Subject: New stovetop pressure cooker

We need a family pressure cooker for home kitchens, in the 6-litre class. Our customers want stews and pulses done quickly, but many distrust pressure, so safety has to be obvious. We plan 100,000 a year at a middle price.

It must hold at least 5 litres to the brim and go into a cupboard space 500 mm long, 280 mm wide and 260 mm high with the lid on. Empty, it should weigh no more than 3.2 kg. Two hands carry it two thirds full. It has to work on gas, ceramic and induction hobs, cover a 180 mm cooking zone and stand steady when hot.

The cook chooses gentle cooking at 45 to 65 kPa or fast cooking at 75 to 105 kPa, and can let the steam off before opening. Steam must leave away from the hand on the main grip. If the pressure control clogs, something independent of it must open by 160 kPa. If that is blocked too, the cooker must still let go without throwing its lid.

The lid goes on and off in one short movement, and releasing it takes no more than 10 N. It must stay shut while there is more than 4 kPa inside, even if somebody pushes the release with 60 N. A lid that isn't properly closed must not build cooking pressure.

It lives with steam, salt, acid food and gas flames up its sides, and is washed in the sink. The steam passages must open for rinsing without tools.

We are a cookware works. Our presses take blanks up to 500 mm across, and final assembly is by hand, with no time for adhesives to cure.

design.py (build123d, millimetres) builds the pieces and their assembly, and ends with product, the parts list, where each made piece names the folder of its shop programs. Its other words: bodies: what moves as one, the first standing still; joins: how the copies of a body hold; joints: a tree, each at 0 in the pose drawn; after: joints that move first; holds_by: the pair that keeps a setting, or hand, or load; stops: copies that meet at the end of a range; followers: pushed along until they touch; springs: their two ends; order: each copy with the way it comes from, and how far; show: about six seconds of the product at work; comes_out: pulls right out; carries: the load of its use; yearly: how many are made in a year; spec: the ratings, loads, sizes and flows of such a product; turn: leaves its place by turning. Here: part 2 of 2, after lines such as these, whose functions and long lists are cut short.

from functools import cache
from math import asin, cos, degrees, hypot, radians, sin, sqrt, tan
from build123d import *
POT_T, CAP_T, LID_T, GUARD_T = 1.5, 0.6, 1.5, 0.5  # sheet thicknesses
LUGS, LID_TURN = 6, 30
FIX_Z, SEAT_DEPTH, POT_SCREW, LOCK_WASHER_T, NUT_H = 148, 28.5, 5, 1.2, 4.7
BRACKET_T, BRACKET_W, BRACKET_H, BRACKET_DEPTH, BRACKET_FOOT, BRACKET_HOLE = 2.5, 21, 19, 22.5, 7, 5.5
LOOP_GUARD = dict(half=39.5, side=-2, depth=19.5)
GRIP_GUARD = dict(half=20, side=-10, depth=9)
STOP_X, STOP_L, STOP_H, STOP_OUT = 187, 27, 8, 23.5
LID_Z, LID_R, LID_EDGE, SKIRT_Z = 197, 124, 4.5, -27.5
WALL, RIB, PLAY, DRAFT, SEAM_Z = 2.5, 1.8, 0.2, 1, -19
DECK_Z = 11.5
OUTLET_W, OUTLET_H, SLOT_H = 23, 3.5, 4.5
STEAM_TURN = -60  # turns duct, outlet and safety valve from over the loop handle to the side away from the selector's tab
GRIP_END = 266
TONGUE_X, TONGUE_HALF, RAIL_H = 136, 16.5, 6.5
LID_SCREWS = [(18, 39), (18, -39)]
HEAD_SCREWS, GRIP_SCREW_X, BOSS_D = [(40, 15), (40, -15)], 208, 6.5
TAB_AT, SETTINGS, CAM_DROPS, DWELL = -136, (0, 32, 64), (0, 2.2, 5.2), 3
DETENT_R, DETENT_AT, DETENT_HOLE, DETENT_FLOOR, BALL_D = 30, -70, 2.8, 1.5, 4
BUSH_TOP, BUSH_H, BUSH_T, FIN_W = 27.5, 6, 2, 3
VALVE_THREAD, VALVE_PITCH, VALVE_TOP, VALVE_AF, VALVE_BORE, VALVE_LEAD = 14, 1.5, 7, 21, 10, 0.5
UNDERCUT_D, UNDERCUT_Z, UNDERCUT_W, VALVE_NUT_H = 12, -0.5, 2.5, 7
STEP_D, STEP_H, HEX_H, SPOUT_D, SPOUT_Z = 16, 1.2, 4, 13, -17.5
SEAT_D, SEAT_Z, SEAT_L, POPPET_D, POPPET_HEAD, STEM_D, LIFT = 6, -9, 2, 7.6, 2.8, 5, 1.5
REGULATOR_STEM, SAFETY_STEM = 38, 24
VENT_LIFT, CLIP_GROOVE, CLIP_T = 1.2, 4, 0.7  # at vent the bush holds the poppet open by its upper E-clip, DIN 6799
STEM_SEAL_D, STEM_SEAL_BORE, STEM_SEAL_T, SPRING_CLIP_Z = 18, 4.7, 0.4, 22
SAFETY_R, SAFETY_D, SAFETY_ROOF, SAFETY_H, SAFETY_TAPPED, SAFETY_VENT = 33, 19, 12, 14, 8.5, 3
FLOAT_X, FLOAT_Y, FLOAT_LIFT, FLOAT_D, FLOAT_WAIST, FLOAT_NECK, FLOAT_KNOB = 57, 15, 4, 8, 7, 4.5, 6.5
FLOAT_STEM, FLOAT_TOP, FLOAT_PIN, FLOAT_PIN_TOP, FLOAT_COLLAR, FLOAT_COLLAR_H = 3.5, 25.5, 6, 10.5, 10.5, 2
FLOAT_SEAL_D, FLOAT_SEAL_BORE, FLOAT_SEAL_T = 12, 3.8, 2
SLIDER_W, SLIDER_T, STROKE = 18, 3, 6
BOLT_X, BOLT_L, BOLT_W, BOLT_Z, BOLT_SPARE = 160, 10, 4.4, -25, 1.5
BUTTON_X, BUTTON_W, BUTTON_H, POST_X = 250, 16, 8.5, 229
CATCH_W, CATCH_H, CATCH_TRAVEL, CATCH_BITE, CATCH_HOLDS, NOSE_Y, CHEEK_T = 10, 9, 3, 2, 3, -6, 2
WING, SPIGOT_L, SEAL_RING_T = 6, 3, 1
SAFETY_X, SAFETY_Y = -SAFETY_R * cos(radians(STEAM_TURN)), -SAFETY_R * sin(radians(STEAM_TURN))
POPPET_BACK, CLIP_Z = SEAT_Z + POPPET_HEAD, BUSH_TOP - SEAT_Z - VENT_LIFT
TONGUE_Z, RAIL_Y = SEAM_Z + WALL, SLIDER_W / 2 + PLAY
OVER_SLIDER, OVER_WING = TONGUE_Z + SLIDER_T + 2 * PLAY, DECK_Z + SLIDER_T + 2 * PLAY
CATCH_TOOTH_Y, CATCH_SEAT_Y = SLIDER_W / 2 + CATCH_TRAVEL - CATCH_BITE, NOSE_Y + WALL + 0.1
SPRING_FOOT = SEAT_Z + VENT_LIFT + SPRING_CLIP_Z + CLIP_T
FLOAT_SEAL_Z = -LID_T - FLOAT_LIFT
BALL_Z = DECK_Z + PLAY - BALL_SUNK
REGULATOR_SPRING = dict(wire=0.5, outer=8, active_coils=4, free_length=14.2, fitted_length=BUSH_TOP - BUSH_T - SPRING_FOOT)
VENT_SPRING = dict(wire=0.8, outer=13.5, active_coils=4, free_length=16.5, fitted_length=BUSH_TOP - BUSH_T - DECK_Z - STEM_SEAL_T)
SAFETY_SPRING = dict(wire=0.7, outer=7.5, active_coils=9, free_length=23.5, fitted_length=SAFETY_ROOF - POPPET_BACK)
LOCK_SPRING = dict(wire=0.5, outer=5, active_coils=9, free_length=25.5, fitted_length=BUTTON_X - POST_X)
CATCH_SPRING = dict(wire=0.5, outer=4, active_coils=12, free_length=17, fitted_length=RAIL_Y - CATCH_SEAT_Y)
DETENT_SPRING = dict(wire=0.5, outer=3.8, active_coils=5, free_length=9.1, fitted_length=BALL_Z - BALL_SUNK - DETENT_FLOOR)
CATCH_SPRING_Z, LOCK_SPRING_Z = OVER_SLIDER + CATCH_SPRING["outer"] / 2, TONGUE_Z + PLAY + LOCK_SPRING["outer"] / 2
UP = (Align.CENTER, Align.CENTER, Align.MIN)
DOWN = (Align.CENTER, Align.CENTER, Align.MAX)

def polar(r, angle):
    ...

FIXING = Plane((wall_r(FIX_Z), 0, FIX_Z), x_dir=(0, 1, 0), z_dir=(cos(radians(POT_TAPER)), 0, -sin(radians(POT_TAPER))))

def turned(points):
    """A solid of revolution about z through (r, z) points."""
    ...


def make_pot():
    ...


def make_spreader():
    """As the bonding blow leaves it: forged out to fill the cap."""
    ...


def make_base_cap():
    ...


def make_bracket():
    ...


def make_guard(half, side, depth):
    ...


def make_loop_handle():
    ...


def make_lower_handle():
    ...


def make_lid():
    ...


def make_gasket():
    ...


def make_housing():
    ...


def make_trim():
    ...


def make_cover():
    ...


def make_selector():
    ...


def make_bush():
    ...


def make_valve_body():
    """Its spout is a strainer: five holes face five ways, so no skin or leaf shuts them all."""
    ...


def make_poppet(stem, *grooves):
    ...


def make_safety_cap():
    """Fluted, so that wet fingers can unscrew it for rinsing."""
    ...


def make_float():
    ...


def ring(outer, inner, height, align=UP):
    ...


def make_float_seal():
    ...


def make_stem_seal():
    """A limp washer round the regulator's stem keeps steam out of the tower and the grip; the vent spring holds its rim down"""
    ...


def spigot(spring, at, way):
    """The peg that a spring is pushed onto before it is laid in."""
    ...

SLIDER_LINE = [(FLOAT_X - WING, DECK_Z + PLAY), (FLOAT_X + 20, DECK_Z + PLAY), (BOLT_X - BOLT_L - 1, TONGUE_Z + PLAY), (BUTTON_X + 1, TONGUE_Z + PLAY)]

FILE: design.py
def make_slider():
    low = TONGUE_Z + PLAY
    with BuildPart() as slider:
        with BuildSketch(Plane.XZ):
            Polygon(*SLIDER_LINE, *[(x, z + SLIDER_T) for x, z in SLIDER_LINE[::-1]], align=None)
        extrude(amount=SLIDER_W / 2, both=True)
        with BuildSketch(Plane.XY.offset(DECK_Z + PLAY)):  # a wing over the float
            with Locations((FLOAT_X - WING, 0)):
                RectangleRounded(2 * WING + STROKE - 1, FLOAT_Y + WING, 2, align=(Align.MIN, Align.MIN))
        extrude(amount=SLIDER_T)
        with BuildSketch():
            with Locations((FLOAT_X, FLOAT_Y)):  # a keyhole: the float's pin rises only into its round end
                Circle(FLOAT_PIN / 2 + 3 * PLAY)
                SlotCenterPoint((STROKE / 2, 0), (0, 0), FLOAT_STEM + 4 * PLAY)
            with Locations((STOP_X + STROKE / 2, CATCH_SEAT_Y + 2 * PLAY)):  # room for the catch's nose and cheeks
                RectangleRounded(CATCH_W + 2 * CHEEK_T + STROKE + 6 * PLAY, SLIDER_W, 0.8, align=(Align.CENTER, Align.MAX))
            with Locations((STOP_X - CATCH_W / 2 + CATCH_HOLDS, SLIDER_W / 2)):  # the catch's notch
                Rectangle(CATCH_W + STROKE - CATCH_HOLDS + 2 * PLAY, 2 * CATCH_BITE, align=(Align.MIN, Align.CENTER))
            with Locations((GRIP_SCREW_X + STROKE / 2, 0)):
                SlotCenterToCenter(STROKE, 10.4)
            with Locations((BUTTON_X, 0)):  # the post enters behind the free spring
                Rectangle(LOCK_SPRING["free_length"] + 3.4, LOCK_SPRING["outer"] + 3 * PLAY, align=(Align.MAX, Align.CENTER))
        extrude(amount=30, both=True, mode=Mode.SUBTRACT)
        with BuildSketch(Plane.XY.offset(low + SLIDER_T)):
            with Locations((BOLT_X - BOLT_L / 2, 0)):
                RectangleRounded(BOLT_L + 0.1, BOLT_W + 0.05, 1.2)
        extrude(amount=BOLT_Z - low - SLIDER_T, taper=0.5)
        with BuildPart():
            for inset, mode in ((0, Mode.ADD), (2, Mode.SUBTRACT)):
                with BuildSketch(Plane.XY.offset(low)):
                    with Locations(((BUTTON_X + GRIP_END + STROKE) / 2, 0)):
                        RectangleRounded(GRIP_END + STROKE - BUTTON_X - 2 * inset, BUTTON_W - 2 * inset, 3 - inset)
                extrude(amount=BUTTON_H - inset, taper=3 if inset else 2.5, mode=mode)
                if not inset:
                    fillet(edges().group_by(Axis.Z)[-1], 2)
        add(spigot(LOCK_SPRING, (BUTTON_X, 0, LOCK_SPRING_Z), (-1, 0, 0)))
    return slider.part


def across(width, y0, y1, top, taper, low=TONGUE_Z + PLAY):
    """A block that lies across the grip, from the slider's underside up."""
    with BuildPart() as block:
        with BuildSketch(Plane.XY.offset(low)):
            with Locations((0, (y0 + y1) / 2)):
                Rectangle(width, y1 - y0)
        extrude(amount=top - low, taper=taper)
    return block.part


def catch_rooms():
    """The slider's way through the catch, the channel of its spring, and the window over the spring's peg."""
    width, wall = CATCH_SPRING["outer"] + 3 * PLAY, NOSE_Y + WALL
    return [across(CATCH_W + 1, wall, CATCH_TOOTH_Y, OVER_SLIDER, DRAFT),
            across(width, wall, TONGUE_HALF, OVER_SLIDER + CATCH_SPRING["outer"] + PLAY, DRAFT),
            across(width, wall, wall + SPIGOT_L + 1, 0, -DRAFT, CATCH_SPRING_Z)]


def make_catch():
    """A saddle over the slider. Until the stop lug's finger pushes its nose in, its teeth keep the slider over the float: a half-shut lid can't seal"""
    with BuildPart() as catch:
        add(across(CATCH_W, NOSE_Y, CATCH_TOOTH_Y + 4, OVER_SLIDER + WALL, 0.5))
        add(across(CATCH_W, NOSE_Y, RAIL_Y + WALL, TONGUE_Z + PLAY + CATCH_H, 0.5))
        add(catch_rooms(), mode=Mode.SUBTRACT)
        add(spigot(CATCH_SPRING, (0, CATCH_SEAT_Y, CATCH_SPRING_Z), (0, 1, 0)))
    return catch.part


def make_spring(wire, outer, fitted_length, **_):
    """The tube that the coil fills as fitted"""
    return ring(outer, outer - 2 * wire, fitted_length)


def make_screw(d, length, head_d, head_h, point=0.5):
    """A pan head screw with a cross recess."""
    with BuildPart() as screw:
        add(turned([(0, -length), (d / 2 - min(point, 0.4 * d), -length), (d / 2, point - length), (d / 2, 0), (head_d / 2, 0), (head_d / 2, head_h), (0, head_h)]))
        fillet(screw.edges().group_by(Axis.Z)[-1], head_h / 2)
        with BuildSketch(Plane.XY.offset(head_h)):
            Rectangle(d, d / 5)
            Rectangle(d / 5, d)
        extrude(amount=-head_h / 2, mode=Mode.SUBTRACT)
    return screw.part


def make_thumb_screw(d=4, length=10, head_d=16, disc=3.5, height=9.5):
    """A knurled screw with a collar, DIN 464."""
    with BuildPart() as screw:
        with Locations((0, 0, height)):
            Cylinder(head_d / 2, disc, align=DOWN)
            chamfer(screw.edges(), 0.4)
            with PolarLocations(head_d / 2, 46):
                Box(0.6, 0.6, disc, rotation=(0, 0, 45), align=DOWN, mode=Mode.SUBTRACT)
        Cylinder(d, height, align=UP)
        Cylinder(d / 2, length, align=DOWN)
        chamfer(screw.edges().sort_by(Axis.Z)[0], 0.4)
    return screw.part


def make_nut(d, flats, height):
    with BuildPart() as nut:
        with BuildSketch():
            RegularPolygon(flats / 2, 6, major_radius=False)
            Circle(d / 2, mode=Mode.SUBTRACT)
        extrude(amount=height)
    return nut.part


def make_clip():
    with BuildPart() as clip:
        add(ring(9, CLIP_GROOVE, CLIP_T))
        with BuildSketch():
            Polygon((0, -1.6), (5, -2), (5, 2), (0, 1.6), align=None)
        extrude(amount=CLIP_T, mode=Mode.SUBTRACT)
    return clip.part


DETENT_XY = polar(DETENT_R, DETENT_AT)

if __name__ == "__main__":
    lid = Pos(0, 0, LID_Z)
    fixings = [FIXING.location, Rot(Z=180) * FIXING.location]
    valves = [lid, lid * Pos(SAFETY_X, SAFETY_Y)]
    bracket, valve_body, thumb_screw = make_bracket(), make_valve_body(), make_thumb_screw()
    assembly = Compound(children=[
        Location() * make_pot(),  # Pot-1
        Location() * make_spreader(),  # Heat spreader-1
        Location() * make_base_cap(),  # Base cap-1
        *[at * bracket for at in fixings],  # Bracket
        *[at * Pos(0, 0, BRACKET_DEPTH - BRACKET_T - NUT_H) * Rot(Z=90) * make_nut(POT_SCREW, 8, NUT_H) for at in fixings],  # Bracket nut
        fixings[0] * make_guard(**GRIP_GUARD),  # Narrow flame guard-1
        fixings[1] * make_guard(**LOOP_GUARD),  # Wide flame guard-1
        Location() * make_lower_handle(),  # Lower handle-1
        Rot(Z=180) * make_loop_handle(),  # Loop handle-1
        *[at * Pos(0, 0, SEAT_DEPTH) * ring(9.2, 5.1, LOCK_WASHER_T) for at in fixings],  # Lock washer
        *[at * Pos(0, 0, SEAT_DEPTH + LOCK_WASHER_T) * make_screw(POT_SCREW, 16, 9.5, 3.7) for at in fixings],  # Handle screw
        lid * make_lid(),  # Lid-1
        lid * make_gasket(),  # Gasket-1
        *[at * valve_body for at in valves],  # Valve body
        *[at * Pos(0, 0, -LID_T - STEP_H / 2) * Torus((STEP_D + 1.5) / 2, 0.75) for at in valves],  # Valve O-ring
        lid * make_nut(VALVE_THREAD, VALVE_AF, VALVE_NUT_H),  # Regulator nut-1
        lid * Pos(0, 0, SEAT_Z + VENT_LIFT) * make_poppet(REGULATOR_STEM, CLIP_Z, SPRING_CLIP_Z),  # Regulator poppet-1
        lid * Pos(0, 0, SPRING_FOOT) * make_spring(**REGULATOR_SPRING),  # Regulator spring-1
        lid * Pos(0, 0, BUSH_TOP) * make_bush(),  # Bush-1
        *[lid * Pos(0, 0, z) * make_clip() for z in (BUSH_TOP, SPRING_FOOT - CLIP_T)],  # E-clip
        lid * Pos(0, 0, DECK_Z + STEM_SEAL_T) * make_spring(**VENT_SPRING),  # Vent spring-1
        lid * Pos(0, 0, DECK_Z) * make_stem_seal(),  # Stem seal-1
        valves[1] * Pos(0, 0, SEAT_Z) * make_poppet(SAFETY_STEM),  # Safety poppet-1
        valves[1] * Pos(0, 0, POPPET_BACK) * make_spring(**SAFETY_SPRING),  # Safety spring-1
        valves[1] * make_safety_cap(),  # Safety cap-1
        lid * Pos(FLOAT_X, FLOAT_Y) * make_float(),  # Float-1
        lid * Pos(FLOAT_X, FLOAT_Y, FLOAT_SEAL_Z - FLOAT_SEAL_T) * make_float_seal(),  # Float seal-1
        lid * make_housing(),  # Housing-1
        *[lid * Pos(*at) * Rot(X=180) * ring(5, 4, 8, DOWN) for at in LID_SCREWS],  # Insert
        *[lid * Pos(*at, -LID_T - SEAL_RING_T) * ring(7, 5.4, SEAL_RING_T) for at in LID_SCREWS],  # Bonded seal ring
        *[lid * Pos(*at, -LID_T - SEAL_RING_T - 0.15) * ring(5.38, 4.5, SEAL_RING_T + 0.3) for at in LID_SCREWS],  # Bonded seal lip
        *[lid * Pos(*at, -LID_T - SEAL_RING_T) * Rot(X=180) * thumb_screw for at in LID_SCREWS],  # Lid screw
        lid * make_selector(),  # Selector-1
        lid * Pos(*DETENT_XY, DETENT_FLOOR) * make_spring(**DETENT_SPRING),  # Detent spring-1
        lid * Pos(*DETENT_XY, BALL_Z) * Sphere(BALL_D / 2),  # Detent ball-1
        lid * make_slider(),  # Lock slider-1
        lid * Pos(POST_X, 0, LOCK_SPRING_Z) * Rot(Y=90) * make_spring(**LOCK_SPRING),  # Lock spring-1
        lid * Pos(STOP_X, 0) * make_catch(),  # Catch-1
        lid * Pos(STOP_X, RAIL_Y, CATCH_SPRING_Z) * Rot(X=90) * make_spring(**CATCH_SPRING),  # Catch spring-1
        lid * make_trim(),  # Trim-1
        lid * make_cover(),  # Cover-1
        *[lid * Pos(*at) * Rot(X=180) * make_screw(2.9, 13, 5.5, 2.4, 2.3)
          for at in [*[(*at, DECK_Z - WALL) for at in HEAD_SCREWS], (GRIP_SCREW_X, 0, TONGUE_Z + 0.3)]],  # Cover screw
    ])


def made(name, material, finish, **more):
    return {name: {"folder": name.lower().replace(" ", "_"), "material": material, "finish": finish, **more}}


def thread(male, d, pitch, z0, z1):
    return [{"male": male, "d": d, "pitch": pitch, "from": [0, 0, z0], "to": [0, 0, z1]}]


def on_lid(x, y, z):
    return [x, y, LID_Z + z]


def both(*names):
    return [f"{name}-{k}" for name in names for k in (1, 2)]


def put(*copies, way=(0, 0, 1)):
    return {"put": list(copies), "from": list(way), "travel": 60}


STEEL, BLACK, POLISHED = "stainless steel 304", "#232428 plastic", "polished stainless steel"
NYLON = "PA6-GF30"

BONDED_SEAL = "bonded seal M4, 4.5 x 7 x 1, stainless with silicone lip"
Z, BELOW = [0, 0, 1], [0, 0, -1]
RIGHT, LEFT = ([side * FIXING.z_dir.X, 0, FIXING.z_dir.Z] for side in (1, -1))
product = {
    "name": "Pressure cooker, 6 litres",
    "yearly": 100000,

    "pieces": {
        **made("Pot", STEEL, POLISHED),
        **made("Heat spreader", "aluminium 1050-H14", "aluminium", set=True),
        **made("Base cap", "stainless steel 430", POLISHED),
        **made("Bracket", STEEL, "stainless steel"),
        **made("Narrow flame guard", STEEL, POLISHED, flexible=True),  # the leaves of both guards are drawn unbent, into the pips
        **made("Wide flame guard", STEEL, POLISHED, flexible=True),
        **made("Lower handle", "bakelite", BLACK),
        **made("Loop handle", "bakelite", BLACK),
        **made("Lid", STEEL, POLISHED),
        **made("Gasket", "silicone", "light grey rubber"),
        **made("Valve body", STEEL, "stainless steel", threads=thread(True, VALVE_THREAD, VALVE_PITCH, UNDERCUT_Z + UNDERCUT_W, VALVE_TOP)),
        **made("Regulator poppet", STEEL, "stainless steel"),
        **made("Regulator spring", STEEL, "stainless steel"),
        **made("Vent spring", STEEL, "stainless steel"),
        **made("Bush", "PPSU", BLACK),
        **made("Stem seal", "silicone", "light grey rubber"),
        **made("Safety poppet", STEEL, "stainless steel"),
        **made("Safety spring", STEEL, "stainless steel"),
        **made("Safety cap", STEEL, "stainless steel", threads=thread(False, VALVE_THREAD, VALVE_PITCH, 0, SAFETY_TAPPED)),
        **made("Float", "aluminium 6061-T6", "red anodised aluminium"),
        **made("Float seal", "silicone", "light grey rubber"),
        **made("Housing", NYLON, BLACK),
        **made("Selector", NYLON, BLACK),
        **made("Detent spring", STEEL, "stainless steel"),
        **made("Lock slider", NYLON, BLACK),
        **made("Lock spring", STEEL, "stainless steel"),
        **made("Catch", NYLON, BLACK),
        **made("Catch spring", STEEL, "stainless steel"),
        **made("Trim", NYLON, "#d42a22 plastic"),
        **made("Cover", NYLON, BLACK),
        "Handle screw": {"bought": "ISO7045 M5x16", "material": STEEL, "finish": "stainless steel"},
        "Bracket nut": {"bought": "ISO4032 M5", "material": STEEL, "finish": "stainless steel"},
        "Lock washer": {"bought": "spring lock washer M5, DIN 127 B, 5.1 x 9.2 x 1.2", "material": STEEL, "finish": "stainless steel"},
        "Lid screw": {"bought": "knurled thumb screw M4 x 10, with collar, head 16 x 9.5", "material": "stainless steel 303", "finish": "stainless steel",
                      "threads": thread(True, 4, 0.7, 0, -10)},
        "Bonded seal ring": {"bought": BONDED_SEAL, "material": STEEL, "finish": "stainless steel"},
        "Bonded seal lip": {"bought": BONDED_SEAL, "material": "silicone", "finish": "light grey rubber"},
        "Insert": {"bought": "INSERT M4x8"},
        "Cover screw": {"bought": "TAPPING 2.9x13", "material": STEEL, "finish": "stainless steel"},
        "Regulator nut": {"bought": "thin nut M14 x 1.5, ISO 8675, A2", "material": STEEL, "finish": "stainless steel",
                          "threads": thread(False, VALVE_THREAD, VALVE_PITCH, 0, VALVE_NUT_H)},
        "Valve O-ring": {"bought": "ORING 16x1.5", "material": "silicone", "finish": "silicone"},
        "E-clip": {"bought": "DIN6799 4", "material": "stainless steel", "finish": "stainless steel"},
        "Detent ball": {"bought": "BALL 4", "material": "stainless steel 420"},
    },
    "bodies": {
        "pot": ["Pot-1"],
        "lid": ["Lid-1", "Gasket-1", *both("Valve body", "Valve O-ring", "Insert", "Bonded seal ring", "Bonded seal lip", "Lid screw", "Cover screw"), "Cover screw-3",
                "Regulator nut-1", "Vent spring-1", "Stem seal-1", "Safety spring-1", "Safety cap-1", "Housing-1", "Detent spring-1", "Lock spring-1",
                "Catch spring-1", "Trim-1", "Cover-1"],
        "selector": ["Selector-1"], "ball": ["Detent ball-1"], "bush": ["Bush-1"], "regulator": ["Regulator poppet-1", *both("E-clip"), "Regulator spring-1"],
        "safety": ["Safety poppet-1"], "float": ["Float-1", "Float seal-1"], "slider": ["Lock slider-1"], "catch": ["Catch-1"],
    },
    "joins": [
        *[["Heat spreader-1", steel, "weld"] for steel in ("Base cap-1", "Pot-1")],  # impact bonded over both faces: one blow at 450 C welds them without melting
        ["Base cap-1", "Pot-1", "weld"],  # by laser at the rim
        *[[bracket, "Pot-1", "weld"] for bracket in both("Bracket")],  # resistance welded under each foot
        *[[nut, bracket, "weld"] for nut, bracket in zip(both("Bracket nut"), both("Bracket"))],
        *[[insert, "Housing-1", "press"] for insert in both("Insert")],  # knurled, and melted in
        ["Float seal-1", "Float-1", "snap"],  # stretched over the knob into its groove
    ],
    "joints": [
        {"name": "lid", "type": "turn-slide", "on": "pot", "moves": "lid", "at": on_lid(0, 0, 0), "axis": Z, "range": {"turn": [0, LID_TURN], "slide": [0, 60]},
         "after": {"lock": STROKE, "lid.turn": LID_TURN}, "comes_out": True,
         "holds_by": "hand"},  # while it is lifted; when it is shut, the bolt locks the turn and the lugs the lift
        {"name": "lock", "type": "slide", "on": "lid", "moves": "slider", "at": on_lid(BOLT_X, 0, TONGUE_Z), "axis": [-1, 0, 0], "range": [0, STROKE]},
        {"name": "catch", "type": "slide", "on": "lid", "moves": "catch", "at": on_lid(STOP_X, 0, OVER_SLIDER), "axis": [0, -1, 0], "range": [0, CATCH_TRAVEL],
         "after": {"lock": STROKE, "lid.turn": LID_TURN}},
        {"name": "selector", "type": "hinge", "on": "lid", "moves": "selector", "at": on_lid(0, 0, DECK_Z), "axis": Z, "range": [0, SETTINGS[-1]],
         "holds_by": ["Detent ball-1", "Selector-1"]},
        {"name": "detent", "type": "slide", "on": "lid", "moves": "ball", "at": on_lid(*DETENT_XY, BALL_Z), "axis": Z, "range": [-0.7, 0]},
        {"name": "bush", "type": "slide", "on": "lid", "moves": "bush", "at": on_lid(0, 0, BUSH_TOP), "axis": Z, "range": [-CAM_DROPS[-1] - PLAY, 0]},
        {"name": "regulator", "type": "slide", "on": "lid", "moves": "regulator", "at": on_lid(0, 0, SEAT_Z), "axis": Z, "range": [-VENT_LIFT, LIFT - VENT_LIFT],
         "after": {"selector": SETTINGS[-1]}, "holds_by": "load"},
        {"name": "safety", "type": "slide", "on": "lid", "moves": "safety", "at": on_lid(SAFETY_X, SAFETY_Y, SEAT_Z), "axis": Z, "range": [0, LIFT], "holds_by": "load"},
        {"name": "float", "type": "slide", "on": "lid", "moves": "float", "at": on_lid(FLOAT_X, FLOAT_Y, 0), "axis": Z, "range": [0, FLOAT_LIFT], "holds_by": "load"},
    ],
    "stops": [
        {"joint": "lid.turn", "at": 0, "between": ["Housing-1", "Lower handle-1"]},
        {"joint": "lid.turn", "at": LID_TURN, "between": ["Lid-1", "Pot-1"]},
        *[{"joint": "lock", "at": at, "between": ["Lock slider-1", "Housing-1"]} for at in (0, STROKE)],
        {"joint": "catch", "at": CATCH_TRAVEL, "between": ["Catch-1", "Lock slider-1"]},
        *[{"joint": "selector", "at": at, "between": ["Selector-1", "Trim-1"]} for at in (0, SETTINGS[-1])],
        {"joint": "regulator", "at": -VENT_LIFT, "between": ["Regulator poppet-1", "Valve body-1"]},
        {"joint": "safety", "at": 0, "between": ["Safety poppet-1", "Valve body-2"]},
        {"joint": "float", "at": 0, "between": ["Float-1", "Lid-1"]},
        {"joint": "float", "at": FLOAT_LIFT, "between": ["Float seal-1", "Lid-1"]},
    ],
    "followers": [
        {"joint": "bush", "between": ["Bush-1", "Selector-1"], "toward": 1},
        {"joint": "regulator", "between": ["E-clip-1", "Bush-1"], "toward": -1},  # at low and high it lies on its seat until steam lifts it
        {"joint": "catch", "between": ["Catch-1", "Lower handle-1"], "toward": 1},  # once out, it holds "lock" at CATCH_HOLDS
        {"joint": "detent", "between": ["Detent ball-1", "Selector-1"], "toward": 1},
    ],
    "springs": [
        {"copy": "Regulator spring-1", "from": ["regulator", on_lid(0, 0, SPRING_FOOT)], "to": ["bush", on_lid(0, 0, BUSH_TOP - BUSH_T)]},
        {"copy": "Vent spring-1", "from": ["lid", on_lid(0, 0, DECK_Z + STEM_SEAL_T)], "to": ["bush", on_lid(0, 0, BUSH_TOP - BUSH_T)]},
        {"copy": "Safety spring-1", "from": ["safety", on_lid(SAFETY_X, SAFETY_Y, POPPET_BACK)], "to": ["lid", on_lid(SAFETY_X, SAFETY_Y, SAFETY_ROOF)]},
        {"copy": "Lock spring-1", "from": ["lid", on_lid(POST_X, 0, LOCK_SPRING_Z)], "to": ["slider", on_lid(BUTTON_X, 0, LOCK_SPRING_Z)]},
        {"copy": "Catch spring-1", "from": ["lid", on_lid(STOP_X, RAIL_Y, CATCH_SPRING_Z)], "to": ["catch", on_lid(STOP_X, CATCH_SEAT_Y, CATCH_SPRING_Z)]},
        {"copy": "Detent spring-1", "from": ["lid", on_lid(*DETENT_XY, DETENT_FLOOR)], "to": ["ball", on_lid(*DETENT_XY, DETENT_FLOOR + DETENT_SPRING["fitted_length"])]},
    ],
    "order": [
        {"put": ["Base cap-1"]}, put("Heat spreader-1"), put("Pot-1"),
        {"group": "right bracket", "steps": [{"put": ["Bracket nut-1"]}, put("Bracket-1", way=RIGHT)]}, put("@right bracket", way=RIGHT),
        {"group": "left bracket", "steps": [{"put": ["Bracket nut-2"]}, put("Bracket-2", way=LEFT)]}, put("@left bracket", way=LEFT),
        *[put(copy, way=RIGHT) for copy in ("Narrow flame guard-1", "Lower handle-1", "Lock washer-1", "Handle screw-1")],
        *[put(copy, way=LEFT) for copy in ("Wide flame guard-1", "Loop handle-1", "Lock washer-2", "Handle screw-2")],
        {"group": "regulator", "steps": [
            {"put": ["Regulator poppet-1"]}, put("Stem seal-1"), put("E-clip-2", way=(-1, 0, 0)), put("Regulator spring-1"), put("Vent spring-1"),
            put("Bush-1"), put("E-clip-1", way=(-1, 0, 0))]},
        {"group": "slider", "steps": [{"put": ["Lock slider-1"]}, {"put": ["Lock spring-1"], "path": [[-SPIGOT_L - PLAY, 0, 0], [0, 0, 60]]}]},
        {"group": "catch", "steps": [{"put": ["Catch-1"]}, put("Catch spring-1", way=(0, 1, 0))]},
        {"group": "handle", "steps": [
            {"put": ["Housing-1"]}, put(*both("Insert"), way=BELOW), put("Detent spring-1"), put("Detent ball-1"), put("@regulator"), put("Selector-1"),
            put("@slider"), put("@catch"), put("Trim-1"), put("Cover-1"), put(*both("Cover screw"), "Cover screw-3", way=BELOW)]},
        {"group": "lid", "steps": [
            {"put": ["Lid-1"]}, put(*both("Valve O-ring"), way=BELOW), put(*both("Valve body"), way=BELOW), put("Regulator nut-1"),
            put("Safety poppet-1"), put("Safety spring-1"), put("Safety cap-1"), put("Float-1"), put("Float seal-1", way=BELOW),
            put("@handle"), put(*both("Bonded seal ring", "Bonded seal lip"), way=BELOW), put(*both("Lid screw"), way=BELOW), put("Gasket-1", way=BELOW)]},
        {**put("@lid"), "turn": {"at": on_lid(0, 0, 0), "axis": Z, "angle": LID_TURN}},  # with the slider held in by the catch
    ],
    "show": [
        {"move": {"lock": STROKE}, "seconds": 0.4}, {"move": {"lid.turn": LID_TURN}, "seconds": 0.8}, {"move": {"lock": CATCH_HOLDS}, "seconds": 0.2},
        {"move": {"lid.slide": 60}, "seconds": 0.7}, {"move": {"lid.slide": 0}, "seconds": 0.7}, {"move": {"lid.turn": 6}, "seconds": 0.6},
        {"move": {"lid.turn": 3, "lock": STROKE - 1}, "seconds": 0.1}, {"move": {"lid.turn": 0}, "seconds": 0.1}, {"move": {"lock": 0}, "seconds": 0.2},
        {"move": {"selector": SETTINGS[-1]}, "seconds": 1}, {"move": {"float": FLOAT_LIFT}, "seconds": 0.4},
        {"move": {"selector": 0}, "seconds": 0.8}, {"move": {"float": 0}, "seconds": 0.4},
    ],
    "carries": [{"on": ["Pot-1"], "newtons": 40}],
    "spec": {
        "size": [448, 248, 235], "grams": 3700,
        "loads": [{"in": "Pot-1", "bar": 0.9}, {"in": "Lid-1", "bar": 0.9}, {"joint": "lock", "newtons": 60},
                  {"on": "Lower handle-1", "newtons": 70, "way": Z, "at": [200, 0, 160]}, {"on": "Loop handle-1", "newtons": 50, "way": Z, "at": [-170, 0, 160]}],
        "flows": [{"of": "steam", "bar": 0.9, "in": on_lid(0, 0, -60), "out": on_lid(*polar(50, 180 + STEAM_TURN), DECK_Z + OUTLET_H / 2), "bore": 3,
                   "open": {"selector": 0, "float": FLOAT_LIFT}, "shut": {"selector": SETTINGS[-1], "regulator": -VENT_LIFT, "float": FLOAT_LIFT}}],
    },
}
